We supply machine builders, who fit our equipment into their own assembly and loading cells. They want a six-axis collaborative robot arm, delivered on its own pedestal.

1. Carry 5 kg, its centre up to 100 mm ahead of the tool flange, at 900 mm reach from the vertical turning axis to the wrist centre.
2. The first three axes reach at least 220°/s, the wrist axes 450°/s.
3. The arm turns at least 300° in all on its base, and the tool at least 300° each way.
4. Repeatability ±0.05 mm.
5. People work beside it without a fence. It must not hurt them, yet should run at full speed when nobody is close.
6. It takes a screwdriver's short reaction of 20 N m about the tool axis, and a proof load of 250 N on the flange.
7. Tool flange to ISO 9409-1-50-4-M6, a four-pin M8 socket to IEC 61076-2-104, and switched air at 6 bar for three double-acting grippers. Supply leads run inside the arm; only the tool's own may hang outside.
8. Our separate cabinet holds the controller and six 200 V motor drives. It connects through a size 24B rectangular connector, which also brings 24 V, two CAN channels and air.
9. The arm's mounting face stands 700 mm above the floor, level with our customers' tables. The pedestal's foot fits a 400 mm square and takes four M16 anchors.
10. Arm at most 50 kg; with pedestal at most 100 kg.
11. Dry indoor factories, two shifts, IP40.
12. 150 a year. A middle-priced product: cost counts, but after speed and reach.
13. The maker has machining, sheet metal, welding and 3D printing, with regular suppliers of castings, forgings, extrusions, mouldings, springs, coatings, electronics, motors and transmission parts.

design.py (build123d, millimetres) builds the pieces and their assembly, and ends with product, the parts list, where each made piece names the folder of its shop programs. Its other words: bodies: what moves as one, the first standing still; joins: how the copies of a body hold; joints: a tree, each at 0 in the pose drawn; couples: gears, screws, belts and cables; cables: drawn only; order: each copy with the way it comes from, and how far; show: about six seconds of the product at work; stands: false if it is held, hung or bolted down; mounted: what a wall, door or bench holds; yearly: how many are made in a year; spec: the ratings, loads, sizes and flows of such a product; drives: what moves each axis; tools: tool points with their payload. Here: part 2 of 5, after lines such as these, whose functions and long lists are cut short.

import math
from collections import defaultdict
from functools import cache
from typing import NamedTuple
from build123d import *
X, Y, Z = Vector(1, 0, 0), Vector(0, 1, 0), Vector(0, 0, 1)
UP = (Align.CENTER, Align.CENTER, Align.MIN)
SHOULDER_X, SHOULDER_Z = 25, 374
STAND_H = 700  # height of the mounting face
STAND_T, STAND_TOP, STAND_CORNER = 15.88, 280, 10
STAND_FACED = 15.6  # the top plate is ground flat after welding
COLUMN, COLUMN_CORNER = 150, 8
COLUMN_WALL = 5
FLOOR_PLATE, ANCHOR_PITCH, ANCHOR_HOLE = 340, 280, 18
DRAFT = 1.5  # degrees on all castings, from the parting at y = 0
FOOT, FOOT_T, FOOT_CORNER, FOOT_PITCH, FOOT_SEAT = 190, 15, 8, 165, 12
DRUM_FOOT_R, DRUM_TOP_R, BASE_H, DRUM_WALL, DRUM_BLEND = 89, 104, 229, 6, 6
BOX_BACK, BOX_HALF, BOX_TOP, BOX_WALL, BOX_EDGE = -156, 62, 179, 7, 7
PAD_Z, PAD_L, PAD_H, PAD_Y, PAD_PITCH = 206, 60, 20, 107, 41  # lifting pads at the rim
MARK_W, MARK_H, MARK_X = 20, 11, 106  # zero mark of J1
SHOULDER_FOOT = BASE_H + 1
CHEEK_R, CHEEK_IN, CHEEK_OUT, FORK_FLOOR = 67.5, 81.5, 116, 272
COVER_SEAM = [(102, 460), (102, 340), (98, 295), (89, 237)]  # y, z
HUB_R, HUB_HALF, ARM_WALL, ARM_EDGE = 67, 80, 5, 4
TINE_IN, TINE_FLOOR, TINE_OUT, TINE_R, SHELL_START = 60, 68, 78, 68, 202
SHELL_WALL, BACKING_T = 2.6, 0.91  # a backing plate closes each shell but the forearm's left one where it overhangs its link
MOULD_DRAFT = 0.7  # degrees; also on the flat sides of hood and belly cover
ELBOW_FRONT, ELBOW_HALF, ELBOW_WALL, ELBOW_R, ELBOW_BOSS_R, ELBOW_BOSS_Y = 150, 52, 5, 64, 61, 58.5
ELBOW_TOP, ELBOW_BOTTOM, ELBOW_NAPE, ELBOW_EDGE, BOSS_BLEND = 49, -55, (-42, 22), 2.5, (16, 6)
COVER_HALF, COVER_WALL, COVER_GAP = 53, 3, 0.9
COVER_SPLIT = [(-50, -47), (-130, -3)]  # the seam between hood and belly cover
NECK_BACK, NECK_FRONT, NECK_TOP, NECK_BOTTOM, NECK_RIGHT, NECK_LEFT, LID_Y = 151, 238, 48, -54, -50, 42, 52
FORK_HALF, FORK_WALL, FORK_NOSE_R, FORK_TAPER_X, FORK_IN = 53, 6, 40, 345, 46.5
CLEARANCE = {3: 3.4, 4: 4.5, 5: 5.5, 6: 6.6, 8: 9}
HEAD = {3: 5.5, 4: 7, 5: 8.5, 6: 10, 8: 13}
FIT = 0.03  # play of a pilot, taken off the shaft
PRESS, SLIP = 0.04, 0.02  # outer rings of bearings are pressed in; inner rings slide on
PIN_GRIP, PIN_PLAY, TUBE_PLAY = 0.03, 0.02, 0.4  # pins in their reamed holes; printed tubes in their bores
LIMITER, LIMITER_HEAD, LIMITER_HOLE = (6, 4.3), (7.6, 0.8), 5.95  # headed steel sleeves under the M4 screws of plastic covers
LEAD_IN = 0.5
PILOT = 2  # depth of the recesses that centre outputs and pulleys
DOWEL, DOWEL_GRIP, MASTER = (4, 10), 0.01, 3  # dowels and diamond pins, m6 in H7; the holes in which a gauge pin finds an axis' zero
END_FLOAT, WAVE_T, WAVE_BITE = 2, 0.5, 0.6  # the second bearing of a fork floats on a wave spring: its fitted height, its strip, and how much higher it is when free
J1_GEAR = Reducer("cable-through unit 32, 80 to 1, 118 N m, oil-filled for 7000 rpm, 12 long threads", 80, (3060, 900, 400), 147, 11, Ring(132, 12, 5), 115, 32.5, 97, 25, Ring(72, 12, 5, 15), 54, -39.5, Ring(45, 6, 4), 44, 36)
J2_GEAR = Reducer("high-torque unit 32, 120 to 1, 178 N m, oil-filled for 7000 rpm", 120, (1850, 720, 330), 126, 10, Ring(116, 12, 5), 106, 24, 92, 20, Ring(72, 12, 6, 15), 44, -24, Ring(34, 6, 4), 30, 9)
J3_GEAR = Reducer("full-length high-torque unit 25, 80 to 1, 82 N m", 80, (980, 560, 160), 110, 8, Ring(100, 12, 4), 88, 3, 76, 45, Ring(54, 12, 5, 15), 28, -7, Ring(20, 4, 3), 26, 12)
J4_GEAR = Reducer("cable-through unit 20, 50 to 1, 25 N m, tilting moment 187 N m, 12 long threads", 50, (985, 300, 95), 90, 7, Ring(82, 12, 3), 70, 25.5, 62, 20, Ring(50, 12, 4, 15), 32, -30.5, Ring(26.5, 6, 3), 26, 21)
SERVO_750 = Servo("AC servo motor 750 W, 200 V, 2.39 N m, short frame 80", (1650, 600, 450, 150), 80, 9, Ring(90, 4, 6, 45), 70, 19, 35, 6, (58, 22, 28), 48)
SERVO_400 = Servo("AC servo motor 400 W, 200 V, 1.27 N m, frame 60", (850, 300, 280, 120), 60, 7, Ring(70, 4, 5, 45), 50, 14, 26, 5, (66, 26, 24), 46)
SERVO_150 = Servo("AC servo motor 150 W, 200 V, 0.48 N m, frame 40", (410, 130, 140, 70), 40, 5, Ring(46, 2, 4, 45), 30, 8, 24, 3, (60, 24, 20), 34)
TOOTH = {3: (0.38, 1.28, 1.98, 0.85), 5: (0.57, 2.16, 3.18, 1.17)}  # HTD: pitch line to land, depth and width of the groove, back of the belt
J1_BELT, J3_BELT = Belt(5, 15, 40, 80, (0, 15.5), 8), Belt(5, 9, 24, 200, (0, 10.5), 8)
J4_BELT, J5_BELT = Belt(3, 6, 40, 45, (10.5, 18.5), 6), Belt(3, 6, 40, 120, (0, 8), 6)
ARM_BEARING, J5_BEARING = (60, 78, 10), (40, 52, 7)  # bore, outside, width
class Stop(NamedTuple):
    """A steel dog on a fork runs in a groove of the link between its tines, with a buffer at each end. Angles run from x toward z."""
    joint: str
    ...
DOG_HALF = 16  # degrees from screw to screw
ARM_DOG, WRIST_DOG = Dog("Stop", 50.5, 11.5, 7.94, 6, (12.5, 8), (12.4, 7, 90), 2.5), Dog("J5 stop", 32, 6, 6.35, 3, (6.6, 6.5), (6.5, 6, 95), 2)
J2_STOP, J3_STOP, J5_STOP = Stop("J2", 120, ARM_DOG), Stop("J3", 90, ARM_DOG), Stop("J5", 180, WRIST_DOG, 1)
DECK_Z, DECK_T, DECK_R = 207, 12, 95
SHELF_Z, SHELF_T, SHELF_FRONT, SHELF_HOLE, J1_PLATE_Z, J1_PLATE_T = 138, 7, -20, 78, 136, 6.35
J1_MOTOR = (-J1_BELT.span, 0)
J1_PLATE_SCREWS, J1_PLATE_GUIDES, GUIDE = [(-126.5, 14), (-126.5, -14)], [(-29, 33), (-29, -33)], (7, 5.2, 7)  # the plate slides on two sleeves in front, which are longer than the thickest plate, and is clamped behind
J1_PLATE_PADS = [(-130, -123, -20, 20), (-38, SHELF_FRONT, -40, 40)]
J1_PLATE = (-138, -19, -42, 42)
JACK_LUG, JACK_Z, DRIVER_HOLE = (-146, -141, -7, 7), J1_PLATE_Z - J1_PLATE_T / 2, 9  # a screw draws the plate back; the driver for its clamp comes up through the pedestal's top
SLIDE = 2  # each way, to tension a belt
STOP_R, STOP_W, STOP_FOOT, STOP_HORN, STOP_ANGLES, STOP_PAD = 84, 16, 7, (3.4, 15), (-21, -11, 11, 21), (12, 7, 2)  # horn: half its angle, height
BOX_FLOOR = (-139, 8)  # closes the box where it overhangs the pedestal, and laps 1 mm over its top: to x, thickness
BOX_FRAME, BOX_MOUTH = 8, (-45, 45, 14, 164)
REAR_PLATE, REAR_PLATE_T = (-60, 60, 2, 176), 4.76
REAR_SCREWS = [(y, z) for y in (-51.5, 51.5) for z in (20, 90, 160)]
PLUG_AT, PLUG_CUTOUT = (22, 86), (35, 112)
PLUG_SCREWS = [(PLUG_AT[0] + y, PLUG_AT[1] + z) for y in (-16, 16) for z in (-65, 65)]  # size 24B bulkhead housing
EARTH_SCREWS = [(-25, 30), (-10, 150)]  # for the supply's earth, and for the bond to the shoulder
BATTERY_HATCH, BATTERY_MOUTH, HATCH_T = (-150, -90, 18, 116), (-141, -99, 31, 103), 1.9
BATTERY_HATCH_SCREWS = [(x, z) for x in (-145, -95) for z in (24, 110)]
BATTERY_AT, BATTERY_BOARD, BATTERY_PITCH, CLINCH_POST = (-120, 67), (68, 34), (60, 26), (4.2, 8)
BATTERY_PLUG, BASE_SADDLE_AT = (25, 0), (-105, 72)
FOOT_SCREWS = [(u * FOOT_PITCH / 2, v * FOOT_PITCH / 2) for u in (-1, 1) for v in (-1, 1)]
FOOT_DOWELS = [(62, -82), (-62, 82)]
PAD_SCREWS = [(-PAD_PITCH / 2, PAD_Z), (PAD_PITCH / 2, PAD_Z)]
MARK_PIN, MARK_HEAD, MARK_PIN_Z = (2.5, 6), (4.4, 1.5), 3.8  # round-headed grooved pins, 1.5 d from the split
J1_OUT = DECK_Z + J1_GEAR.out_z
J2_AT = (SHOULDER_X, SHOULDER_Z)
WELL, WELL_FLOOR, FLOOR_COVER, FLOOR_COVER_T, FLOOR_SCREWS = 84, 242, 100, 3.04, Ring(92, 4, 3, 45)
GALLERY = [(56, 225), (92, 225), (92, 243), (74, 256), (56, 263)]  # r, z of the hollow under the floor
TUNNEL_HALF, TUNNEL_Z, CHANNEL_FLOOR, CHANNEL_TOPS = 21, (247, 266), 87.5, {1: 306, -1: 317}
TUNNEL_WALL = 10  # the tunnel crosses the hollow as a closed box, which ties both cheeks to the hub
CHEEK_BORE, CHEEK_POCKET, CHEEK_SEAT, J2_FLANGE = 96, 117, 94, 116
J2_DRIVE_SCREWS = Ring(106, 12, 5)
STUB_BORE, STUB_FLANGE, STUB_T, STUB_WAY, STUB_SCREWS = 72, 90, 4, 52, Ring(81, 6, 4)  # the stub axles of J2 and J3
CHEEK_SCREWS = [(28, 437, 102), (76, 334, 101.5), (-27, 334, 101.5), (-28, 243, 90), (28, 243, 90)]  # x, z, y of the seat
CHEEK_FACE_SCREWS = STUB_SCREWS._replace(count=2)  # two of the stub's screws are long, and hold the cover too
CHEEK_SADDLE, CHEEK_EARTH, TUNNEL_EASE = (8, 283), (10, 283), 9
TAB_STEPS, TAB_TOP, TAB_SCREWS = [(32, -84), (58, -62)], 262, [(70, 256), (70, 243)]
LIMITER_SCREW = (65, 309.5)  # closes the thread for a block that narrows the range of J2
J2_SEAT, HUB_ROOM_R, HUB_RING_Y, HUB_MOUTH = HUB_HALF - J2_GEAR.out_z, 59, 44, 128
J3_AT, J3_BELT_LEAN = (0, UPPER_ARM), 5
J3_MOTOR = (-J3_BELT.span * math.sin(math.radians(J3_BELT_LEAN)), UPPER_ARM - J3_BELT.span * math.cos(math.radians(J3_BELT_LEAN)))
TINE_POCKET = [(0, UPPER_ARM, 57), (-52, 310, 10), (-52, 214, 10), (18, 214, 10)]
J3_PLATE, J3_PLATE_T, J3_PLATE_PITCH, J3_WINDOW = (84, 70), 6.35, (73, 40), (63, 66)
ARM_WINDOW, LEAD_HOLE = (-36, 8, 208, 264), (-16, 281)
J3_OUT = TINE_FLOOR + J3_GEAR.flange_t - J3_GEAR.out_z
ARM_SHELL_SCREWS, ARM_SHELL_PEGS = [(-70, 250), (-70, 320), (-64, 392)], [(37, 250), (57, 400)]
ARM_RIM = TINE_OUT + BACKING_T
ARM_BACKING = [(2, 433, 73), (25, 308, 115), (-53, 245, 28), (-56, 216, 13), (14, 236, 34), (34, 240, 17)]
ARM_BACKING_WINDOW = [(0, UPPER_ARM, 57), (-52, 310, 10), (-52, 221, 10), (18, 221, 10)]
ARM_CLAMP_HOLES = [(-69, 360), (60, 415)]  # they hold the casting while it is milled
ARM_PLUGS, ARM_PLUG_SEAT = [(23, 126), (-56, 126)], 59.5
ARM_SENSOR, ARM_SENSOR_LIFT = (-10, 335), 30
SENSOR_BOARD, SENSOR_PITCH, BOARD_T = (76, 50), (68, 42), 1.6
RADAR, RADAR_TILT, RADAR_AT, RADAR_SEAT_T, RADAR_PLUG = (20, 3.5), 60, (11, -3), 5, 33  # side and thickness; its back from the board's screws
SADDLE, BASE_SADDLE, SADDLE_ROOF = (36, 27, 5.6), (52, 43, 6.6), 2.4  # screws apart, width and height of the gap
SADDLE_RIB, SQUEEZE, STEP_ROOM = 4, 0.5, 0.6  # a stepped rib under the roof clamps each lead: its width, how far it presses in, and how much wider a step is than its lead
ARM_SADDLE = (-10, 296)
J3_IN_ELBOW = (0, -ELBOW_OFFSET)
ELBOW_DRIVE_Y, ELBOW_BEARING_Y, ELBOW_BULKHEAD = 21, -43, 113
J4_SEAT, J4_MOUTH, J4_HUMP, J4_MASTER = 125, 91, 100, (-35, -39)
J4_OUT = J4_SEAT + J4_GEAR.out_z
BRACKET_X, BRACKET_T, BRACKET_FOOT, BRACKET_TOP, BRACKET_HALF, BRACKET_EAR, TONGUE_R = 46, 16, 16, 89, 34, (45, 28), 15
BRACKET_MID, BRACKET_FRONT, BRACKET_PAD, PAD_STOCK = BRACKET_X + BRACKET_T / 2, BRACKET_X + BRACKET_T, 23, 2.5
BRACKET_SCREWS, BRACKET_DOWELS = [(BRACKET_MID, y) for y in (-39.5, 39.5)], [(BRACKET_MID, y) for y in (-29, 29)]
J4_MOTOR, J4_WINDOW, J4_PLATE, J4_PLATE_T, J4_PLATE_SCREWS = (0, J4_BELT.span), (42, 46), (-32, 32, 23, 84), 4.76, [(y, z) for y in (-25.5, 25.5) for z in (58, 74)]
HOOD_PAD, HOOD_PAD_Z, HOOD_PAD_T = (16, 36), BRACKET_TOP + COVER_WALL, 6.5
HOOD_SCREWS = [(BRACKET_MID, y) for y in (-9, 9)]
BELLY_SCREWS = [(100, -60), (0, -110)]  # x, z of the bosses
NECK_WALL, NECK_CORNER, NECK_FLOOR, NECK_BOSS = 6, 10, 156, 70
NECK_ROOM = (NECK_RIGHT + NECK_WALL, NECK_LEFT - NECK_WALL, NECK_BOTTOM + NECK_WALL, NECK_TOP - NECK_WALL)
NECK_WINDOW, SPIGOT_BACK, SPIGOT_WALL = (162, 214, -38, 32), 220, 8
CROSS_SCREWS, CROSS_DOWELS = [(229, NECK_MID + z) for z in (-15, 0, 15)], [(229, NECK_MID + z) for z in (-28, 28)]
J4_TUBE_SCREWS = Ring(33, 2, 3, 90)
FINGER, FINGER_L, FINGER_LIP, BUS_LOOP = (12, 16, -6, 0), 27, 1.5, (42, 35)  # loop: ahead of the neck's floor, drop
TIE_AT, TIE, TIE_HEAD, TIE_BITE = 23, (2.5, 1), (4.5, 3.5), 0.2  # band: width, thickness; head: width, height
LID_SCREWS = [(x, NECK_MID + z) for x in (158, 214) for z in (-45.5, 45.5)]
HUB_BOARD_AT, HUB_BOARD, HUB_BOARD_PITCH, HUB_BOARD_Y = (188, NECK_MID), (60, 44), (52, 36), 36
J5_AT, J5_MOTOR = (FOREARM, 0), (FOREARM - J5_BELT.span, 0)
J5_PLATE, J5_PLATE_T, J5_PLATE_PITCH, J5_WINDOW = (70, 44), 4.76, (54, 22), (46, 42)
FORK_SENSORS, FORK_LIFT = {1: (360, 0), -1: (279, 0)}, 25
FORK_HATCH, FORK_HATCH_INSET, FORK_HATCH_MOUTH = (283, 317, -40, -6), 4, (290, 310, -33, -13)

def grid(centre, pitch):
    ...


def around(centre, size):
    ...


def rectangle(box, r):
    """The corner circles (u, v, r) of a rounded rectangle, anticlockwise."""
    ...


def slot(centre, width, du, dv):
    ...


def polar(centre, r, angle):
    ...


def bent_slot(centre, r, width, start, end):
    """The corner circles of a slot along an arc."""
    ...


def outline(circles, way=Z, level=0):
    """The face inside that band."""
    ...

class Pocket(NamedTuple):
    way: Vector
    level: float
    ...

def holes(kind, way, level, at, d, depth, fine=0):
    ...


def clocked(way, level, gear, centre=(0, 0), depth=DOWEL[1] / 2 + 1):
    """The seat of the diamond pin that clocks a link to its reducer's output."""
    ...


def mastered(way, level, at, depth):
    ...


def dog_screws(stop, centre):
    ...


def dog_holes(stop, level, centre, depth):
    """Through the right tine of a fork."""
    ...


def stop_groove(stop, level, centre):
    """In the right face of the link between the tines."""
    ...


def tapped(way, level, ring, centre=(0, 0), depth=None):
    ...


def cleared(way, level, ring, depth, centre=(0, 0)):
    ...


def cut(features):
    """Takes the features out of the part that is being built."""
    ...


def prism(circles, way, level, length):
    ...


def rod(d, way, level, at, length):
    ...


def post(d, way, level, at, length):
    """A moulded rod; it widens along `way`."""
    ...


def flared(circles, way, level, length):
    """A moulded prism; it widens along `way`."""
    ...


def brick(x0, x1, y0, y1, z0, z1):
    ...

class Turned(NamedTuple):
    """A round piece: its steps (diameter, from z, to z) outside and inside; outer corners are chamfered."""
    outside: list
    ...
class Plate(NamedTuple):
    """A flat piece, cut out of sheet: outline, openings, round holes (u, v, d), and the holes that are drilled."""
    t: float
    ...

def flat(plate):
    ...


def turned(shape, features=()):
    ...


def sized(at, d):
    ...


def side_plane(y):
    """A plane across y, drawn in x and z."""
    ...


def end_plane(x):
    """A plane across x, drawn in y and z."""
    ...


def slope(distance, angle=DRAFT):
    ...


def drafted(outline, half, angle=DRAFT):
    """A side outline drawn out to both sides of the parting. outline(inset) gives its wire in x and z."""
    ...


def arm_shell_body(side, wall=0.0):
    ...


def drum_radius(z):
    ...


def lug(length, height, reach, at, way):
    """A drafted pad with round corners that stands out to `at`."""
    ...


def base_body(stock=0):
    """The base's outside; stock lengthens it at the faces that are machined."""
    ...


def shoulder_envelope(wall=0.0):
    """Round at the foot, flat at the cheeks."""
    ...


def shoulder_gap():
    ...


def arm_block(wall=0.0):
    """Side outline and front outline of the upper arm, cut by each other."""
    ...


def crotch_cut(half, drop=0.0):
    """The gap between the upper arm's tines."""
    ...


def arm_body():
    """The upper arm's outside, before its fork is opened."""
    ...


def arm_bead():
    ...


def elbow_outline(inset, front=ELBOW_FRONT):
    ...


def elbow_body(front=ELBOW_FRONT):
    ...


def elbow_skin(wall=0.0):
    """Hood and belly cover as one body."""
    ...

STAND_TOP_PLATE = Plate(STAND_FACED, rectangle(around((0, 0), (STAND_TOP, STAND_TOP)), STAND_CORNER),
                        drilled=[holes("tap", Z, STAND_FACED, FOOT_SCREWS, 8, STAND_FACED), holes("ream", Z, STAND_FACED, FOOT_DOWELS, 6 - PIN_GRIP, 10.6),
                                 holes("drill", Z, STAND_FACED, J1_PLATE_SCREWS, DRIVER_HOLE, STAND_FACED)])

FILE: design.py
STAND_FLOOR_PLATE = Plate(STAND_T, rectangle(around((0, 0), (FLOOR_PLATE, FLOOR_PLATE)), STAND_CORNER),
                          drilled=[holes("drill", Z, STAND_T, [(0, 0), *grid((0, 0), (ANCHOR_PITCH, ANCHOR_PITCH))], ANCHOR_HOLE, STAND_T)])
COLUMN_L = STAND_H - STAND_T - STAND_FACED


def make_pedestal_top():
    return flat(STAND_TOP_PLATE)


def make_pedestal_foot():
    return flat(STAND_FLOOR_PLATE)


def make_pedestal_column():
    with BuildPart() as column:
        with BuildSketch():
            RectangleRounded(COLUMN, COLUMN, COLUMN_CORNER)
            RectangleRounded(COLUMN - 2 * COLUMN_WALL, COLUMN - 2 * COLUMN_WALL, COLUMN_CORNER - COLUMN_WALL, mode=Mode.SUBTRACT)
        extrude(amount=COLUMN_L)
    return column.part


# ======== Base ========

def mark_hole(z):
    return holes("drill", X, MARK_X, [(0, z)], MARK_PIN[0], MARK_PIN[1] + 1.5)


BASE_SADDLE_SCREWS = [(BASE_SADDLE_AT[0], BASE_SADDLE_AT[1] + way * BASE_SADDLE[0] / 2) for way in (-1, 1)]
STOP_SCREWS = [polar((0, 0), STOP_R, angle) for angle in STOP_ANGLES]
HATCH_RECESS, HATCH_MOUTH = Pocket(-Y, -BOX_HALF, rectangle(BATTERY_HATCH, 6), HATCH_T), Pocket(-Y, -BOX_HALF, rectangle(BATTERY_MOUTH, 6), BOX_WALL + 0.5)
BASE_CUTS = [
    holes("tap", Y, BOX_HALF, BASE_SADDLE_SCREWS, 3, BOX_WALL),
    holes("bore", Z, BASE_H, [(0, 0)], 2 * DECK_R, BASE_H - DECK_Z),
    holes("seat", Z, DECK_Z, [(0, 0)], J1_GEAR.body + FIT, DECK_T + 1),
    tapped(Z, DECK_Z, J1_GEAR.flange_screws, depth=DECK_T),
    holes("tap", Z, DECK_Z, [(-u, v) for u, v in STOP_SCREWS], 6, DECK_T + 1),
    holes("flat", Z, FOOT_SEAT + 6, grid((0, 0), (FOOT_PITCH + 5,) * 2), 32, 6),
    holes("drill", -Z, 0, FOOT_SCREWS, CLEARANCE[8], FOOT_SEAT + 1),
    holes("ream", -Z, 0, FOOT_DOWELS, 6 + PIN_PLAY, FOOT_T + 1),
    holes("tap", -Z, J1_PLATE_Z, J1_PLATE_SCREWS + J1_PLATE_GUIDES, 5, SHELF_Z + SHELF_T - J1_PLATE_Z),
    holes("drill", -X, JACK_LUG[0], [(0, JACK_Z)], CLEARANCE[3], JACK_LUG[1] - JACK_LUG[0]),
    holes("tap", -X, BOX_BACK, REAR_SCREWS, 4, 10),
    holes("tap", -Y, HATCH_T - BOX_HALF, BATTERY_HATCH_SCREWS, 3, BOX_WALL - HATCH_T),
    *[holes("tap", side * Y, side * PAD_Y, PAD_SCREWS, 4, 7.5) for side in (1, -1)],
    mark_hole(BASE_H - MARK_PIN_Z)]


@cache
def base_room(stock=0):
    """All that the core leaves free in the base."""
    with BuildPart() as room:
        with BuildSketch(Plane.XZ):
            deck = DECK_Z - DECK_T
            Polygon((0, -30), (DRUM_FOOT_R - DRUM_WALL, -30), (DRUM_FOOT_R - DRUM_WALL, FOOT_T), (drum_radius(deck) - DRUM_WALL, deck), (0, deck), align=None)
            fillet(vertices().sort_by(Axis.X)[-1], 5)
        revolve(axis=Axis.Z)
        add(prism(rectangle((BOX_BACK + BOX_FRAME, 0, BOX_WALL - BOX_HALF, BOX_HALF - BOX_WALL), 5), Z, -30, BOX_TOP - BOX_WALL + 29))
        add(prism(rectangle(BOX_MOUTH, 8), -X, BOX_BACK + BOX_FRAME + 6, 44))
        add(brick(BOX_BACK, SHELF_FRONT, -110, 110, SHELF_Z, SHELF_Z + SHELF_T) - rod(SHELF_HOLE, Z, 0, J1_MOTOR, BASE_H) - brick(BOX_BACK - 1, BOX_BACK + BOX_FRAME + 2, BOX_MOUTH[0], BOX_MOUTH[1], 0, BASE_H), mode=Mode.SUBTRACT)
        add([brick(*pad, J1_PLATE_Z - stock, SHELF_Z + 1) for pad in J1_PLATE_PADS] + [brick(*JACK_LUG, JACK_Z - 6, SHELF_Z + 1)], mode=Mode.SUBTRACT)
        add(brick(BOX_BACK, BOX_FLOOR[0], -BOX_HALF, BOX_HALF, -31, BOX_FLOOR[1]), mode=Mode.SUBTRACT)
    return room.part


def make_base():
    with BuildPart() as base:
        add(base_body())
        add(base_room(), mode=Mode.SUBTRACT)
        cut([HATCH_RECESS, HATCH_MOUTH, *BASE_CUTS])
    return base.part


CONNECTOR_PLATE = Plate(REAR_PLATE_T, rectangle(REAR_PLATE, 6), [rectangle(around(PLUG_AT, PLUG_CUTOUT), 3)], sized(REAR_SCREWS, CLEARANCE[4]),
                        [holes("tap", Z, REAR_PLATE_T, PLUG_SCREWS + EARTH_SCREWS, 4, REAR_PLATE_T)])
BATTERY_POSTS = grid(BATTERY_AT, BATTERY_PITCH[::-1])
BATTERY_LID = Plate(HATCH_T, rectangle([edge + way * 0.8 for edge, way in zip(BATTERY_HATCH, (1, -1, 1, -1))], 5.2), rounds=sized(BATTERY_HATCH_SCREWS, CLEARANCE[3]),
                    drilled=[holes("drill", Z, HATCH_T, BATTERY_POSTS, CLINCH_POST[0], HATCH_T)])
J1_MOTOR_PLATE = Plate(J1_PLATE_T, rectangle(J1_PLATE, 5), [slot(at, CLEARANCE[5], SLIDE, 0) for at in J1_PLATE_SCREWS] + [slot(at, GUIDE[0] + 0.3, SLIDE, 0) for at in J1_PLATE_GUIDES],
                       [(*J1_MOTOR, SERVO_750.pilot + 0.2)], [tapped(Z, J1_PLATE_T, SERVO_750.screws, J1_MOTOR, J1_PLATE_T), holes("tap", -X, J1_PLATE[0], [(0, J1_PLATE_T / 2)], 3, 12)])
STOP_OUTLINE = bent_slot((0, 0), STOP_R, STOP_W, STOP_ANGLES[0], STOP_ANGLES[-1])
HORN_OUTLINE = [(r, way * (slope(r, STOP_HORN[0]) - 1), 1) for r, way in ((STOP_R - 6.5, -1), (STOP_R + 6.5, -1), (STOP_R + 6.5, 1), (STOP_R - 6.5, 1))]
STOP_CUTS = [holes("sink", Z, STOP_FOOT, STOP_SCREWS, CLEARANCE[6], STOP_FOOT)]


def make_j1_stop():
    """One lies on the base's deck and one hangs under the shoulder; their horns meet, on a pad, 1.7 degrees past the range."""
    with BuildPart() as stop:
        extrude(outline(STOP_OUTLINE), amount=STOP_FOOT, dir=Z)
        extrude(outline(HORN_OUTLINE), amount=STOP_HORN[1], dir=Z)
        cut(STOP_CUTS)
    return stop.part


def make_connector_plate():
    return flat(CONNECTOR_PLATE)


def make_battery_hatch():
    return flat(BATTERY_LID)


def make_j1_motor_plate():
    return flat(J1_MOTOR_PLATE)


def pulley_blank(gear, belt):
    """That of J1 carries the belt's upper flange, so that the motor's pulley can come up into the belt."""
    root = 2 * (belt.tip - TOOTH[belt.pitch][1])
    start, end = belt.toothed
    hub = math.ceil(2 * belt.tip + 5) if belt is J1_BELT else math.floor(2 * root - 0.6) / 2
    return Turned([(hub, -PILOT, start), (2 * belt.tip, start, end)], [(gear.end + FIT, -PILOT, 0), (min(gear.bore, gear.end_screws.pcd - 8.5) if gear.bore < 15 else gear.bore, 0, end)], 0.3)


def pulley_cuts(gear, belt):
    ring, end = gear.end_screws, belt.toothed[1]
    return [cleared(Z, end, ring, end), *([holes("flat", Z, end, ring.at(), HEAD[ring.m] + 0.5, ring.m)] if belt is J5_BELT else [])]


def grooves(belt):
    _, depth, width, _ = TOOTH[belt.pitch]
    with BuildSketch(Plane.XY.offset(belt.toothed[0])) as sketch:
        with PolarLocations(belt.tip, belt.teeth, start_angle=180 / belt.teeth):
            SlotOverall(2 * depth, width)
    return sketch.sketch


def make_pulley(gear, belt):
    """The driven pulley on a reducer's input."""
    with BuildPart() as pulley:
        revolve(pulley_blank(gear, belt).section(), axis=Axis.Z)
        extrude(grooves(belt), amount=belt.toothed[1] - belt.toothed[0], dir=Z, mode=Mode.SUBTRACT)
        cut(pulley_cuts(gear, belt))
    return pulley.part


def make_cable_tube(d, wall, length, flange, screws=None):
    """Lines a bore that turns round the harness; z = 0 is the seat of its flange."""
    with BuildPart() as tube:
        with BuildSketch(Plane.XZ):
            r = d / 2
            Polygon((r - wall, -length), (r, -length), (r, 0), (flange / 2, 0), (flange / 2, TUBE_FLANGE), (r - wall, TUBE_FLANGE), align=None)
            fillet(vertices().group_by(Axis.X)[0].sort_by(Axis.Y)[-1], 1.8)
            fillet(vertices().group_by(Axis.Y)[0].sort_by(Axis.X)[0], wall - 0.6)
        revolve(axis=Axis.Z)
        cut([cleared(Z, TUBE_FLANGE, screws, TUBE_FLANGE)] if screws else [])
    return tube.part


TUBE_FLANGE, J1_TUBE, STUB_LINER = 2, (33.6, 2, 97, 46), (STUB_WAY - TUBE_PLAY, 2, 27, 58)
J4_TUBE = (19.4, 1.2, NECK_FLOOR - BRACKET_X + 1, 41, J4_TUBE_SCREWS)  # its far end runs in the J4 bracket


def make_j4_cable_tube():
    u0, u1, v0, v1 = FINGER
    with BuildPart() as tube:
        add(make_cable_tube(*J4_TUBE))
        extrude(outline(rectangle(FINGER, 1), Z, TUBE_FLANGE), amount=FINGER_L - TUBE_FLANGE, dir=Z)
        fillet(tube.edges(Select.LAST).group_by(Axis.Z)[0], 1)
        extrude(outline(rectangle((u0, u1 + FINGER_LIP, v0, v1), 1), Z, FINGER_L), amount=FINGER_LIP, dir=-Z)
    return tube.part


def on_finger():
    """Where the bus lies."""
    return FINGER[0] - LANES["bus"].d / 2, (FINGER[2] + FINGER[3]) / 2


def make_cable_tie():
    """Drawn tight round the finger and the bus, and cut flush."""
    (width, thick), (head, height), (u, v) = TIE, TIE_HEAD, on_finger()
    held = [(u, v, LANES["bus"].d / 2 - TIE_BITE), *rectangle(FINGER, 1)]
    with BuildPart() as tie:
        extrude(outline([(*at, r + thick) for *at, r in held], Z, -width / 2), amount=width, dir=Z)
        with Locations((FINGER[1] + height / 2, v)):
            Box(height, head, head)
        extrude(outline(held, Z, -head / 2), amount=head, dir=Z, mode=Mode.SUBTRACT)
    return tie.part


# ======== Shoulder ========

SPOT_FACE = 1.5
CHEEK_SADDLE_SCREWS = [(CHEEK_SADDLE[0] + way * BASE_SADDLE[0] / 2, CHEEK_SADDLE[1]) for way in (-1, 1)]
EARTH_BOSS, EARTH_SEAT = (11, CHANNEL_FLOOR + 4), CHANNEL_FLOOR + 1.5
SHOULDER_CUTS = [
    holes("seat", -Z, SHOULDER_FOOT, [(0, 0)], J1_GEAR.out + FIT, PILOT),
    holes("bore", -Z, J1_OUT, [(0, 0)], J1_GEAR.shaft + 3, 2),
    holes("bore", -Z, J1_OUT + 2, [(0, 0)], J1_TUBE[0] + TUBE_PLAY, WELL_FLOOR - J1_OUT),
    cleared(-Z, J1_OUT, J1_GEAR.out_screws, WELL_FLOOR + SPOT_FACE - J1_OUT),
    clocked(-Z, J1_OUT, J1_GEAR),
    holes("tap", -Z, SHOULDER_FOOT, STOP_SCREWS, 6, 15),
    holes("bore", Z, FORK_FLOOR + 3, [(0, 0)], FLOOR_COVER + 0.6, 3 + FLOOR_COVER_T),
    holes("bore", Z, WELL_FLOOR + SPOT_FACE, [(0, 0)], J1_TUBE[3] + 2, SPOT_FACE),
    holes("flat", Z, WELL_FLOOR + SPOT_FACE, J1_GEAR.out_screws.at(), 10, SPOT_FACE),
    tapped(Z, FORK_FLOOR - FLOOR_COVER_T, FLOOR_SCREWS, depth=6),
    *[feature for side, bore, ring in ((1, CHEEK_BORE, J2_DRIVE_SCREWS), (-1, STUB_BORE, STUB_SCREWS)) for feature in (
        holes("bore", side * Y, side * (COVER_SEAM[0][0] + 1), [J2_AT], CHEEK_POCKET, COVER_SEAM[0][0] + 1 - CHEEK_SEAT),
        holes("seat", side * Y, side * CHEEK_SEAT, [J2_AT], bore, CHEEK_SEAT - CHEEK_IN + 1),
        tapped(side * Y, side * CHEEK_SEAT, ring, J2_AT, CHEEK_SEAT - CHEEK_IN),
        *[holes("tap", side * Y, side * (y + 0.5), [(x, z)], 3, 8) for x, z, y in CHEEK_SCREWS])],
    holes("tap", -Y, TAB_STEPS[1][1], TAB_SCREWS, 3, 7),
    *dog_holes(J2_STOP, -CHEEK_SEAT, J2_AT, CHEEK_SEAT - CHEEK_IN),
    Pocket(-Y, -98, slot(CHEEK_SADDLE, 13, BASE_SADDLE[0] / 2, 0), 98 - CHANNEL_FLOOR),
    holes("tap", -Y, -CHANNEL_FLOOR, CHEEK_SADDLE_SCREWS, 3, 5),
    holes("flat", Y, EARTH_BOSS[1], [CHEEK_EARTH], EARTH_BOSS[0] + 3, EARTH_BOSS[1] - EARTH_SEAT),
    holes("tap", Y, EARTH_SEAT, [CHEEK_EARTH], 4, 5.6),
    holes("tap", Y, 101, [LIMITER_SCREW], 8, 101 - CHEEK_IN),
    holes("flat", Z, SHOULDER_Z + CHEEK_R, [(SHOULDER_X, CHEEK_IN + 5)], 4, 1.5),  # zero mark of J2
    mark_hole(SHOULDER_FOOT + MARK_PIN_Z)]


@cache
def cheek_cover_zone(side, gap=0.0):
    """What lies outside the seam of a cheek's cover."""
    (y0, z0), (_, top) = COVER_SEAM[-1], COVER_SEAM[0]
    with BuildPart() as zone:
        with BuildSketch(end_plane(0)):
            Polygon(*[(side * y, z) for y, z in COVER_SEAM], (side * y0, 220), (side * 140, 220), (side * 140, top), align=None)
        extrude(amount=140, both=True)
        for x, y in TAB_STEPS if side < 0 else []:
            with BuildSketch(side_plane(y)):
                Polygon((x + gap, 220), (140, 220), (140, TAB_TOP - gap), (x + gap, TAB_TOP - gap), align=None)
            extrude(amount=130 + y, taper=-DRAFT)
        split(bisect_by=Plane(origin=(0, side * y0, z0 + gap), z_dir=(0, side * slope(1), 1)), keep=Keep.TOP)
    return zone.part


@cache
def shoulder_room():
    """The hollow under the floor, the well, and the cable way from it up the cheeks."""
    with BuildPart() as room:
        with BuildSketch(Plane.XZ):
            Polygon(*GALLERY, align=None)
            fillet(vertices().sort_by(Axis.Y)[2:], 4)
        revolve(axis=Axis.Z)
        Box(2 * DECK_R, 2 * (COVER_SEAM[-1][0] - 6), 2 * FORK_FLOOR, mode=Mode.INTERSECT)
        Box(2 * (TUNNEL_HALF + TUNNEL_WALL), 2 * DECK_R, 2 * FORK_FLOOR, mode=Mode.SUBTRACT)
        flanks = room.faces().filter_by(Plane.YZ)
        fillet([edge for edge in flanks.edges() if edge.center().Z > SHOULDER_FOOT], 3)
        add(prism(bent_slot((0, 0), STOP_R + 1, STOP_W + 2, STOP_ANGLES[0], STOP_ANGLES[-1]), Z, 220, 60), mode=Mode.SUBTRACT)
        add([brick(x - 6, 140, y + 6, -140, 220, 280) for x, y in TAB_STEPS], mode=Mode.SUBTRACT)
        add(prism(rectangle((-TUNNEL_HALF, TUNNEL_HALF, *TUNNEL_Z), 4), Y, -130, 260))
        add(rod(WELL, Z, WELL_FLOOR + SPOT_FACE, (0, 0), FORK_FLOOR - WELL_FLOOR))
        for side, top in CHANNEL_TOPS.items():
            channel = [(4 - TUNNEL_HALF, TUNNEL_Z[0] + 10, 4), (TUNNEL_HALF - 4, TUNNEL_Z[0] + 10, 4), (SHOULDER_X + 17, top, 4), (SHOULDER_X - 27, top, 4)]
            add(prism(channel, side * Y, side * CHANNEL_FLOOR, 130 - CHANNEL_FLOOR))
            with BuildSketch(end_plane(4 - TUNNEL_HALF)):  # no edge where the harness turns up
                Polygon(*[(side * (CHANNEL_FLOOR - y), TUNNEL_Z[1] + z) for y, z in ((TUNNEL_EASE + 1, -1), (-1, -1), (-1, TUNNEL_EASE + 1))], align=None)
            extrude(amount=2 * TUNNEL_HALF - 4, dir=X)
        add(rod(EARTH_BOSS[0], -Y, EARTH_BOSS[1], CHEEK_EARTH, 6), mode=Mode.SUBTRACT)
    return room.part


def make_shoulder():
    with BuildPart() as shoulder:
        add(shoulder_envelope())
        add(lug(MARK_W, 2 * MARK_H, 5, Vector(MARK_X, 0, BASE_H), X))
        split(bisect_by=Plane.XY.offset(SHOULDER_FOOT), keep=Keep.TOP)
        add([shoulder_gap(), cheek_cover_zone(1), cheek_cover_zone(-1), shoulder_room()], mode=Mode.SUBTRACT)
        cut(SHOULDER_CUTS)
    return shoulder.part


COVER_GRIP, FACE_SCREW_SEAT, SEAM_GROOVE = 4, CHEEK_OUT - 2.5, 0.7
FACE_SCREW_GRIP = FACE_SCREW_SEAT - CHEEK_SEAT - STUB_T


def make_cheek_cover(side):
    way, (seam, top) = side * Y, COVER_SEAM[0]
    with BuildPart() as room:
        add(shoulder_envelope(COVER_WALL))
        add(brick(-140, 140, 0, side * 140, TUNNEL_Z[0], 460), mode=Mode.INTERSECT)
        add([rod(10, way, 0, (x, z), 140) for x, z, _ in CHEEK_SCREWS], mode=Mode.SUBTRACT)
        if side < 0:
            add(brick(TAB_STEPS[0][0] - 3, 140, 0, -140, 230, TAB_TOP + 3), mode=Mode.SUBTRACT)
    with BuildPart() as cover:
        add(shoulder_envelope())
        add(cheek_cover_zone(side, COVER_GAP), mode=Mode.INTERSECT)
        add(room.part, mode=Mode.SUBTRACT)
        add(brick(-140, 140, side * (seam - 1), side * (seam + SEAM_GROOVE), COVER_SEAM[1][1] + 1, top) - shoulder_envelope(SEAM_GROOVE), mode=Mode.SUBTRACT)
        for x, z, y in CHEEK_SCREWS:
            cut([holes("drill", way, side * 130, [(x, z)], CLEARANCE[3], 50), holes("flat", way, side * 130, [(x, z)], 6.4, 130 - y - COVER_GRIP)])
        if side < 0:
            cut([holes("drill", way, -130, TAB_SCREWS, CLEARANCE[3], 70), holes("flat", way, -130, TAB_SCREWS, 7, 130 + TAB_STEPS[1][1] - COVER_GRIP)])
            add([rod(10, way, -CHEEK_SEAT - STUB_T, at, CHEEK_OUT - 1.5 - CHEEK_SEAT - STUB_T) for at in CHEEK_FACE_SCREWS.at(J2_AT)])
            cut([holes("drill", way, -130, CHEEK_FACE_SCREWS.at(J2_AT), LIMITER_HOLE, 40), holes("flat", way, -130, CHEEK_FACE_SCREWS.at(J2_AT), 8, 130 - FACE_SCREW_SEAT + LIMITER_HEAD[1])])
    return cover.part


FLOOR_LID = Plate(FLOOR_COVER_T, [(0, 0, FLOOR_COVER / 2)], rounds=sized(FLOOR_SCREWS.at(), CLEARANCE[3]))


def make_floor_cover():
    return flat(FLOOR_LID)


def stub_axle(bearing, reach, pilot, flange, flange_t, bore, liner=0):
    """z = 0 is the flange's seat; the bearing's outer face lies `reach` inside it. liner: the recess for a liner's flange."""
    d, _, width = bearing
    recess = [(liner + TUBE_PLAY, flange_t - TUBE_FLANGE, flange_t)] if liner else []
    return Turned([(d - SLIP, -reach - width - 1, END_FLOAT - reach), (pilot - FIT, END_FLOAT - reach, 0), (flange, 0, flange_t)], [(bore, -reach - width - 1, flange_t - TUBE_FLANGE * len(recess)), *recess])

def arm_stub(reach):
    return stub_axle(ARM_BEARING, reach, STUB_BORE, STUB_FLANGE, STUB_T, STUB_WAY, STUB_LINER[3])


J2_STUB = arm_stub(CHEEK_SEAT - HUB_HALF)
STUB_CUTS = [cleared(Z, STUB_T, STUB_SCREWS, STUB_T)]
DRIVE_FLANGE_T, DRIVE_WEB = 6, 10
_nose = HUB_HALF - CHEEK_SEAT
J2_DRIVE = Turned([(CHEEK_BORE - FIT, _nose - PILOT, 0), (J2_FLANGE, 0, DRIVE_FLANGE_T)], [(J2_GEAR.out + FIT, _nose - PILOT, _nose), (46, _nose, _nose + DRIVE_WEB), (84, _nose + DRIVE_WEB, DRIVE_FLANGE_T)])
J2_DRIVE_CUTS = [cleared(Z, DRIVE_FLANGE_T, J2_DRIVE_SCREWS, DRIVE_FLANGE_T), cleared(Z, _nose + DRIVE_WEB, J2_GEAR.out_screws, DRIVE_WEB), clocked(Z, _nose + DRIVE_WEB, J2_GEAR, depth=DRIVE_WEB)]
DOG, J5_DOG = (Plate(size.t, bent_slot((0, 0), size.r, size.width, -DOG_HALF, DOG_HALF), drilled=[holes("tap", Z, size.t, dog_screws(Stop("", 0, size), (0, 0)), size.m, size.t)])
               for size in (ARM_DOG, WRIST_DOG))


def make_j2_stub_axle():
    return turned(J2_STUB, STUB_CUTS)


def make_j2_drive_flange():
    return turned(J2_DRIVE, J2_DRIVE_CUTS)


def make_stop_dog():
    return flat(DOG)


# ======== Upper arm ========

PEG, PEG_L = 4, 6
J3_PLATE_SCREWS = grid(J3_MOTOR, J3_PLATE_PITCH)
ARM_POSTS = grid(ARM_SENSOR, SENSOR_PITCH)
ARM_SADDLE_SCREWS = [(ARM_SADDLE[0] + way * SADDLE[0] / 2, ARM_SADDLE[1]) for way in (-1, 1)]
TINE_WEB = TINE_FLOOR - TINE_IN
ARM_CUTS = [
    holes("bore", Y, HUB_HALF, [(0, 0)], HUB_MOUTH, HUB_HALF - J2_SEAT),
    holes("seat", Y, J2_SEAT, [(0, 0)], J2_GEAR.body + FIT, J2_SEAT - HUB_RING_Y + 1),
    tapped(Y, J2_SEAT, J2_GEAR.flange_screws, depth=12),
    holes("seat", -Y, -HUB_HALF, [(0, 0)], ARM_BEARING[1] - PRESS, ARM_BEARING[2]),
    holes("bore", -Y, ARM_BEARING[2] - HUB_HALF, [(0, 0)], ARM_BEARING[1] - 5, 8),
    *stop_groove(J2_STOP, -HUB_HALF, (0, 0)),
    *[feature for side in (1, -1) for feature in (
        Pocket(side * Y, side * TINE_OUT, TINE_POCKET, TINE_OUT - TINE_FLOOR),
        holes("tap", side * Y, side * TINE_OUT, ARM_SHELL_SCREWS, 3, 8),
        holes("drill", side * Y, side * TINE_OUT, ARM_SHELL_PEGS, PEG + 0.3, PEG_L),
        holes("drill", side * Y, side * TINE_FLOOR, [LEAD_HOLE], 10, TINE_WEB + 2))],
    holes("seat", Y, TINE_FLOOR, [J3_AT], J3_GEAR.body + FIT, TINE_WEB + 1),
    tapped(Y, TINE_FLOOR, J3_GEAR.flange_screws, J3_AT, TINE_WEB),
    Pocket(Y, TINE_FLOOR, rectangle(around(J3_MOTOR, J3_WINDOW), 6), TINE_WEB + 1),
    holes("tap", Y, TINE_FLOOR, J3_PLATE_SCREWS, 4, TINE_WEB),
    holes("seat", -Y, -TINE_FLOOR, [J3_AT], STUB_BORE, TINE_WEB + 1),
    tapped(-Y, -TINE_FLOOR, STUB_SCREWS, J3_AT, TINE_WEB),
    *dog_holes(J3_STOP, -TINE_FLOOR, J3_AT, TINE_WEB),
    Pocket(-Y, -TINE_FLOOR, rectangle(ARM_WINDOW, 10), TINE_WEB + 1),
    holes("tap", -Y, -TINE_FLOOR, ARM_SADDLE_SCREWS, 3, TINE_WEB)]
ARM_FIRST_HOLES = [feature for side in (1, -1) for feature in (
    holes("tap", side * Y, side * TINE_FLOOR, ARM_POSTS, 3, TINE_WEB),
    holes("drill", side * Y, side * TINE_OUT, ARM_CLAMP_HOLES, CLEARANCE[4], TINE_OUT - TINE_IN))]
ARM_PLUG_CUTS = [feature for side in (1, -1) for feature in (
    holes("flat", side * Y, side * (ARM_PLUG_SEAT + 9), ARM_PLUGS, 8.2, 6.5),
    holes("tap", side * Y, side * (ARM_PLUG_SEAT + 2.5), ARM_PLUGS, 4, 7.5))]


@cache
def arm_room():
    with BuildPart() as room:
        add(arm_block(ARM_WALL))
        add(brick(-120, 120, -TINE_IN + 0.5, TINE_IN - 0.5, 30, 330) + brick(-120, 120, ARM_WALL - TINE_OUT, TINE_OUT - ARM_WALL, ARM_PLUGS[0][1] + 12, SHELL_START - ARM_WALL), mode=Mode.INTERSECT)
        add(crotch_cut(TINE_OUT, ARM_WALL + 0.5), mode=Mode.SUBTRACT)
        add(rod(2 * HUB_R - 2, Y, HUB_RING_Y, (0, 0), 40), mode=Mode.SUBTRACT)
        add([rod(9, side * Y, side * (ARM_PLUG_SEAT - 4), at, 20) for at in ARM_PLUGS for side in (1, -1)], mode=Mode.SUBTRACT)
        add(rod(2 * HUB_ROOM_R, Y, ARM_BEARING[2] + 7 - HUB_HALF, (0, 0), HUB_RING_Y + HUB_HALF - ARM_BEARING[2] - 7))
    return room.part


def make_upper_arm():
    with BuildPart() as arm:
        add(arm_body())
        add(crotch_cut(TINE_IN), mode=Mode.SUBTRACT)
        add(arm_bead())
        add([brick(-120, 120, side * TINE_OUT, side * 100, 150, 520) for side in (1, -1)], mode=Mode.SUBTRACT)  # milled seats of the shells
        add(arm_room(), mode=Mode.SUBTRACT)
        cut(ARM_CUTS + ARM_FIRST_HOLES + ARM_PLUG_CUTS)
    return arm.part


J3_MOTOR_PLATE = Plate(J3_PLATE_T, rectangle(around((0, 0), J3_PLATE), 10), [slot(at, CLEARANCE[4], 0, SLIDE) for at in grid((0, 0), J3_PLATE_PITCH)],
                       [(0, 0, SERVO_400.pilot + 0.2)], [tapped(Z, J3_PLATE_T, SERVO_400.screws, depth=J3_PLATE_T)])
J3_STUB = arm_stub(TINE_FLOOR - ELBOW_BOSS_Y)
SHELL_GRIP, SHELL_BOSS = 3.5, 9.8


def make_j3_motor_plate():
    return flat(J3_MOTOR_PLATE)


def make_j3_stub_axle():
    return turned(J3_STUB, STUB_CUTS)


def shell_wells(side, rim, screws):
    return holes("well", side * Y, side * (rim + 60), screws, 6.4, 60 - SHELL_GRIP)


def sensor_shell(body, side, rim, screws, pegs, ribs=(), windows=()):
    """A blue shell: screws along its hidden edge, pegs or posts along the other."""
    way = side * Y
    with BuildPart() as posts:
        add([*[post(SHELL_BOSS, way, side * rim, at, 60) for at in screws], *[post(PEG + 0.8, way, side * rim, at, 60) for at in pegs], *ribs])
        add(body(side, SHELL_WALL / 2), mode=Mode.INTERSECT)
    with BuildPart() as shell:
        add(body(side))
        add(body(side, SHELL_WALL), mode=Mode.SUBTRACT)
        add(posts.part)
        add([post(PEG - 0.1, way, side * (rim - PEG_L), at, PEG_L + 1) for at in pegs])
        cut([holes("drill", way, side * (rim + SHELL_GRIP), screws, CLEARANCE[3], SHELL_GRIP), shell_wells(side, rim, screws)])
        for window in windows:
            add(window, mode=Mode.SUBTRACT)
    return shell.part


def make_upper_arm_shell(side):
    return sensor_shell(arm_shell_body, side, ARM_RIM, ARM_SHELL_SCREWS, ARM_SHELL_PEGS)


ARM_BACKING_PLATE = Plate(BACKING_T, ARM_BACKING, [ARM_BACKING_WINDOW], sized(ARM_SHELL_SCREWS, CLEARANCE[3]) + sized(ARM_SHELL_PEGS, PEG + 0.3))


def make_upper_arm_backing():
    return flat(ARM_BACKING_PLATE)


def make_cable_saddle(pitch, width, height, lanes, shift=0):
    """Its rib has a step for each lead of the harness"""
    with BuildPart() as saddle:
        with BuildSketch():
            SlotCenterToCenter(pitch, 9)
        extrude(amount=height + SADDLE_ROOF)
        with GridLocations(0, SADDLE_RIB + 3, 1, 2):
            Box(width, 3, height, align=UP, mode=Mode.SUBTRACT)
        Box(width, SADDLE_RIB, min(lane.d for lane in lanes.values()) - SQUEEZE, align=UP, mode=Mode.SUBTRACT)
        for lane in lanes.values():
            with Locations((lane.flat + shift, 0)):
                Box(lane.d + STEP_ROOM, SADDLE_RIB, lane.d - SQUEEZE, align=UP, mode=Mode.SUBTRACT)
        with Locations((0, 0, height + SADDLE_ROOF)), GridLocations(pitch, 0, 2, 1):
            CounterBoreHole(CLEARANCE[3] / 2, 3, height + SADDLE_ROOF - COVER_GRIP)
    return saddle.part


def radar_place():
    """The back of a leaning radar, on its seat."""
    return Pos(RADAR_AT[0], 0, RADAR_AT[1]) * Rot(0, RADAR_TILT, 0)


def make_radar_seat():
    """Clamped under the end of a sensor board: z = 0 is the board's underside, x points away from the board."""
    with BuildPart() as bar:
        with BuildSketch():
            SlotCenterToCenter(SENSOR_PITCH[1], 8, rotation=90)
            with Locations((RADAR_AT[0] / 2 - 1, 0)):
                Rectangle(RADAR_AT[0] - 2, RADAR[0])
        extrude(amount=-RADAR_SEAT_T)
        with Locations(radar_place() * Pos(2, 0)):  # the upper edge stays free for the lead
            Box(RADAR[0] - 4, RADAR[0], 2.4, align=(Align.CENTER, Align.CENTER, Align.MAX))
        with GridLocations(0, SENSOR_PITCH[1], 1, 2):
            Hole(CLEARANCE[3] / 2)
    return bar.part


# ======== Elbow ========

ELBOW_CUTS = [
    holes("bore", Y, ELBOW_BOSS_Y, [J3_IN_ELBOW], J3_GEAR.body + 2, ELBOW_BOSS_Y - J3_OUT - PILOT),
    holes("seat", Y, J3_OUT + PILOT, [J3_IN_ELBOW], J3_GEAR.out + FIT, PILOT),
    holes("bore", Y, J3_OUT, [J3_IN_ELBOW], 42, J3_OUT - ELBOW_DRIVE_Y + 3),
    cleared(Y, J3_OUT, J3_GEAR.out_screws, J3_OUT - ELBOW_DRIVE_Y + 2, J3_IN_ELBOW),
    clocked(Y, J3_OUT, J3_GEAR, J3_IN_ELBOW),
    *stop_groove(J3_STOP, -ELBOW_BOSS_Y, J3_IN_ELBOW),
    holes("seat", -Y, -ELBOW_BOSS_Y, [J3_IN_ELBOW], ARM_BEARING[1] - PRESS, ARM_BEARING[2]),
    holes("bore", -Y, ARM_BEARING[2] - ELBOW_BOSS_Y, [J3_IN_ELBOW], ARM_BEARING[1] - 5, ELBOW_BOSS_Y + ELBOW_BEARING_Y - ARM_BEARING[2] + 1),
    holes("bore", X, ELBOW_FRONT, [(0, 0)], J4_MOUTH, ELBOW_FRONT - J4_SEAT),
    holes("seat", X, J4_SEAT, [(0, 0)], J4_GEAR.body + FIT, J4_SEAT - ELBOW_BULKHEAD + 1),
    tapped(X, J4_SEAT, J4_GEAR.flange_screws),
    mastered(X, ELBOW_FRONT, J4_MASTER, 7),
    *[Pocket(Z, BRACKET_FOOT + PAD_STOCK, rectangle((BRACKET_X - 6, BRACKET_FRONT + 6, *sorted((side * (BRACKET_PAD - 5), side * (BRACKET_EAR[0] + 1)))), 4.5), PAD_STOCK) for side in (1, -1)],
    holes("tap", Z, BRACKET_FOOT, BRACKET_SCREWS, 5, 9),
    holes("ream", Z, BRACKET_FOOT, BRACKET_DOWELS, DOWEL[0] - DOWEL_GRIP, DOWEL[1] / 2 + 0.6),
    *[holes("tap", -Z, z, [(x, 0)], 4, 9) for x, z in BELLY_SCREWS]]


@cache
def elbow_room():
    """Open to the top and the back."""
    half, r, floor = ELBOW_HALF - ELBOW_WALL, ELBOW_R - ELBOW_WALL - 1, ELBOW_BOTTOM + ELBOW_WALL + 1
    with BuildPart() as room:
        with BuildSketch(side_plane(0)):
            with Locations(J3_IN_ELBOW):
                Circle(r)
            Polygon((0, floor), (ELBOW_BULKHEAD, floor), (ELBOW_BULKHEAD, 80), (-90, 80), (-90, -22), (0, -22), align=None)
            fillet(vertices(), 4)
        extrude(amount=half, both=True)
        fillet([edge for edge in room.edges() if abs(edge.center().Y) > half - 1], 3)
        add([rod(100, Y, ELBOW_DRIVE_Y, J3_IN_ELBOW, half), rod(2 * ELBOW_BOSS_R, -Y, ELBOW_BEARING_Y, J3_IN_ELBOW, 10)], mode=Mode.SUBTRACT)
        add([brick(BRACKET_X - 1, BRACKET_FRONT + 1, side * BRACKET_PAD, side * 70, 2, BRACKET_FOOT + PAD_STOCK) for side in (1, -1)], mode=Mode.SUBTRACT)
    return room.part


def belly_bosses(stock=0):
    return [rod(13, Z, z - stock, (x, 0), 9 + stock) for x, z in BELLY_SCREWS]


def j4_hump():
    """Metal round the mouth of J4, under the hood."""
    with BuildPart() as hump:
        with BuildSketch():
            r = J4_HUMP / 2
            Polygon((ELBOW_BULKHEAD, 0), (ELBOW_FRONT - 1, 0), (ELBOW_FRONT - 2, r - 5), (ELBOW_FRONT - 8, r), (J4_SEAT - 5, r), (ELBOW_BULKHEAD + 1, r - 8), align=None)
        revolve(axis=Axis.X)
    return hump.part


def make_elbow():
    with BuildPart() as elbow:
        add([elbow_body(), j4_hump(), *belly_bosses()])
        add(elbow_room(), mode=Mode.SUBTRACT)
        cut(ELBOW_CUTS)
    return elbow.part


_flank = [(TONGUE_R + 4, BRACKET_FOOT - 4, -4), (BRACKET_EAR[0] - 1, BRACKET_FOOT + 1, 1), (BRACKET_EAR[0] - 1, BRACKET_EAR[1] - 1, 1), (BRACKET_HALF + 4, BRACKET_EAR[1] + 4, -4), (BRACKET_HALF - 8, BRACKET_TOP - 8, 8)]
BRACKET = [(0, 0, TONGUE_R), *_flank, *[(-y, z, r) for y, z, r in _flank[::-1]]]
BRACKET_CUTS = [
    Pocket(X, BRACKET_FRONT, rectangle(around(J4_MOTOR, J4_WINDOW), 4.5), BRACKET_T + 0.5),
    holes("seat", X, BRACKET_FRONT, [(0, 0)], J4_TUBE[0] + TUBE_PLAY, BRACKET_T + 0.5),
    holes("tap", X, BRACKET_FRONT, J4_PLATE_SCREWS, 4, 9),
    holes("flat", Z, BRACKET_EAR[1] + 4, BRACKET_SCREWS, 9.5, 4),
    holes("drill", -Z, BRACKET_FOOT, BRACKET_SCREWS, CLEARANCE[5], BRACKET_EAR[1] - BRACKET_FOOT),
    holes("ream", -Z, BRACKET_FOOT, BRACKET_DOWELS, DOWEL[0] + PIN_PLAY, DOWEL[1] / 2 + 1),
    holes("tap", Z, BRACKET_TOP, HOOD_SCREWS, 4, 10)]
J4_MOTOR_PLATE = Plate(J4_PLATE_T, rectangle(J4_PLATE, 5), [slot(at, CLEARANCE[4], 0, SLIDE) for at in J4_PLATE_SCREWS], [(*J4_MOTOR, SERVO_150.pilot + 0.2)],
                       [tapped(Z, J4_PLATE_T, SERVO_150.screws, J4_MOTOR, J4_PLATE_T)])
PAD_OUTLINE = rectangle(around((0, 0), HOOD_PAD), 3)
PAD_CUTS = [holes("drill", Z, HOOD_PAD_T, [(0, y) for _, y in HOOD_SCREWS], CLEARANCE[4], HOOD_PAD_T), holes("flat", Z, HOOD_PAD_T, [(0, y) for _, y in HOOD_SCREWS], 7.6, 4.5)]


def make_j4_motor_plate():
    return flat(J4_MOTOR_PLATE)


def make_j4_motor_bracket():
    """Carries the J4 motor's sliding plate, the hood, and in its tongue the end of the J4 cable tube."""
    with BuildPart() as bracket:
        extrude(outline(BRACKET, X, BRACKET_X), amount=BRACKET_T, dir=X)
        cut(BRACKET_CUTS)
    return bracket.part


def make_hood_pad():
    with BuildPart() as pad:
        extrude(outline(PAD_OUTLINE), amount=HOOD_PAD_T, dir=Z)
        cut(PAD_CUTS)
    return pad.part


def cover_body(way, wall=0.0):
    """The skin, its sides drafted from the seam: way is +1 for the hood, -1 for the belly."""
    start = COVER_SPLIT[0 if way > 0 else 1][1]
    with BuildPart() as body:
        with BuildSketch(end_plane(0)):
            near, far = COVER_HALF - wall - 0.05, COVER_HALF - wall - slope(160, MOULD_DRAFT)
            Polygon((-way * near, start), (way * near, start), (way * far, start + way * 160), (-way * far, start + way * 160), align=None)
        extrude(amount=ELBOW_FRONT + 20, both=True)
        add(elbow_skin(wall), mode=Mode.INTERSECT)
    return body.part


def cover_zone(way):
    """What lies above or below the seam, clear of the casting."""
    (x0, z0), (x1, z1) = COVER_SPLIT
    with BuildPart() as zone:
        with BuildSketch(side_plane(0)):
            seam, front = way * COVER_GAP / 2, ELBOW_FRONT - 0.5
            Polygon((x1, z1 + seam), (x0, z0 + seam), (front, 0), (front, way * 200), (x1, way * 200), align=None)
        extrude(amount=COVER_HALF + 30, both=True)
        add(drafted(lambda inset: elbow_outline(inset - COVER_GAP, ELBOW_FRONT + 10), COVER_HALF + 31), mode=Mode.SUBTRACT)
    return zone.part


def elbow_cover(way, bosses):
    with BuildPart() as inside:
        add(bosses)
        add(elbow_skin(COVER_WALL / 2), mode=Mode.INTERSECT)
    with BuildPart() as cover:
        add(cover_body(way))
        add(cover_body(way, COVER_WALL), mode=Mode.SUBTRACT)
        add(cover_zone(way), mode=Mode.INTERSECT)
        add(inside.part)
    return cover.part


HOOD_CENTRE = (HOOD_SCREWS[0][0], 0)
HOOD_HOLES = holes("drill", Z, HOOD_PAD_Z, HOOD_SCREWS, CLEARANCE[4], COVER_WALL)
BELLY_WELLS = [holes("well", -Z, z - 60, [(x, 0)], 8, 60 - SHELL_GRIP + LIMITER_HEAD[1]) for x, z in BELLY_SCREWS]


def hood_recess():
    return flared(rectangle(around(HOOD_CENTRE, [side + 0.6 for side in HOOD_PAD]), 3.3), Z, HOOD_PAD_Z, 12)


def make_hood():
    with BuildPart() as hood:
        add(elbow_cover(1, [flared(rectangle(around(HOOD_CENTRE, [side + 5 for side in HOOD_PAD]), 5), Z, BRACKET_TOP, 20)]))
        add(hood_recess(), mode=Mode.SUBTRACT)
        cut([HOOD_HOLES])
    return hood.part


def make_belly_cover():
    with BuildPart() as belly:
        add(elbow_cover(-1, [post(12, -Z, z, (x, 0), 60) for x, z in BELLY_SCREWS]))
        cut([*BELLY_WELLS, *[holes("drill", -Z, z - SHELL_GRIP, [(x, 0)], LIMITER_HOLE, SHELL_GRIP) for x, z in BELLY_SCREWS]])
    return belly.part


# ======== Forearm ========

NECK_OUTLINE = rectangle((NECK_RIGHT, NECK_LEFT, NECK_BOTTOM, NECK_TOP), 2)
NECK_POCKET = Pocket(X, NECK_FRONT, rectangle(NECK_ROOM, NECK_CORNER), NECK_FRONT - NECK_FLOOR)
NECK_CUTS = [
    NECK_POCKET,
    holes("seat", -X, J4_OUT - PILOT, [(0, 0)], J4_GEAR.out + FIT, PILOT),
    holes("bore", -X, J4_OUT, [(0, 0)], J4_GEAR.shaft + 3, 2),
    holes("bore", -X, J4_OUT + 2, [(0, 0)], J4_TUBE[0] + TUBE_PLAY, NECK_FLOOR - J4_OUT - 2),
    cleared(-X, J4_OUT, J4_GEAR.out_screws, NECK_FLOOR - J4_OUT),
    clocked(-X, J4_OUT, J4_GEAR),
    tapped(-X, J4_OUT, J4_TUBE_SCREWS, depth=NECK_FLOOR - J4_OUT),
    mastered(-X, NECK_BACK, J4_MASTER, NECK_FLOOR - NECK_BACK),
    Pocket(Y, NECK_LEFT, rectangle(NECK_WINDOW, 6), NECK_WALL + 0.5),
    holes("tap", Y, NECK_LEFT, LID_SCREWS, 3, 7),
    *[feature for way, level in ((Y, NECK_LEFT), (-Y, NECK_RIGHT)) for feature in (
        holes("drill", way, level, CROSS_SCREWS, CLEARANCE[5], NECK_WALL),
        holes("ream", way, level, CROSS_DOWELS, 6 + PIN_PLAY, NECK_WALL))]]
HUB_BOARD_POSTS = grid(HUB_BOARD_AT, HUB_BOARD_PITCH[::-1])


def make_neck():
    with BuildPart() as neck:
        extrude(outline(NECK_OUTLINE, X, NECK_BACK), amount=NECK_FRONT - NECK_BACK, dir=X)
        add(rod(NECK_BOSS, -X, NECK_BACK, (0, 0), NECK_BACK - J4_OUT + PILOT))
        cut(NECK_CUTS)
        chamfer(neck.faces().sort_by(Axis.X)[-1].inner_wires()[0].edges(), LEAD_IN)
    return neck.part


def make_neck_lid():
    rim, deep = (NECK_BACK, NECK_FRONT - 0.4, NECK_BOTTOM, NECK_TOP), LID_Y - NECK_LEFT
    with BuildPart() as lid:
        extrude(outline(rectangle(rim, 3), Y, NECK_LEFT), amount=deep, dir=Y)
        fillet(lid.faces().sort_by(Axis.Y)[-1].edges(), 2)
        cut([Pocket(-Y, NECK_LEFT, rectangle([edge + way * 2.5 for edge, way in zip(rim, (1, -1, 1, -1))], 1.5), deep - 2.5)])
        add([rod(9, Y, NECK_LEFT, at, deep - 2) for at in LID_SCREWS])
        add([rod(7, Y, HUB_BOARD_Y, at, LID_Y - HUB_BOARD_Y - 2) for at in HUB_BOARD_POSTS])
        cut([holes("drill", Y, LID_Y, LID_SCREWS, CLEARANCE[3], deep), holes("flat", Y, LID_Y, LID_SCREWS, 6.2, deep - COVER_GRIP), holes("drill", -Y, HUB_BOARD_Y, HUB_BOARD_POSTS, 2.3, 10)])
    return lid.part


SPIGOT = rectangle([edge + way * 0.05 for edge, way in zip(NECK_ROOM, (1, -1, 1, -1))], NECK_CORNER)
J5_PLATE_SCREWS = grid(J5_MOTOR, J5_PLATE_PITCH)
FORK_POSTS = {side: grid(at, SENSOR_PITCH[::-1]) for side, at in FORK_SENSORS.items()}
FORK_HATCH_AT = ((FORK_HATCH[0] + FORK_HATCH[1]) / 2, (FORK_HATCH[2] + FORK_HATCH[3]) / 2)
FORK_HATCH_SIZE = FORK_HATCH[1] - FORK_HATCH[0]
FORK_HATCH_PITCH = (FORK_HATCH_SIZE - 2 * FORK_HATCH_INSET,) * 2
FORK_HATCH_Z = NECK_TOP - 1
FORK_TINE = FORK_HALF - FORK_IN
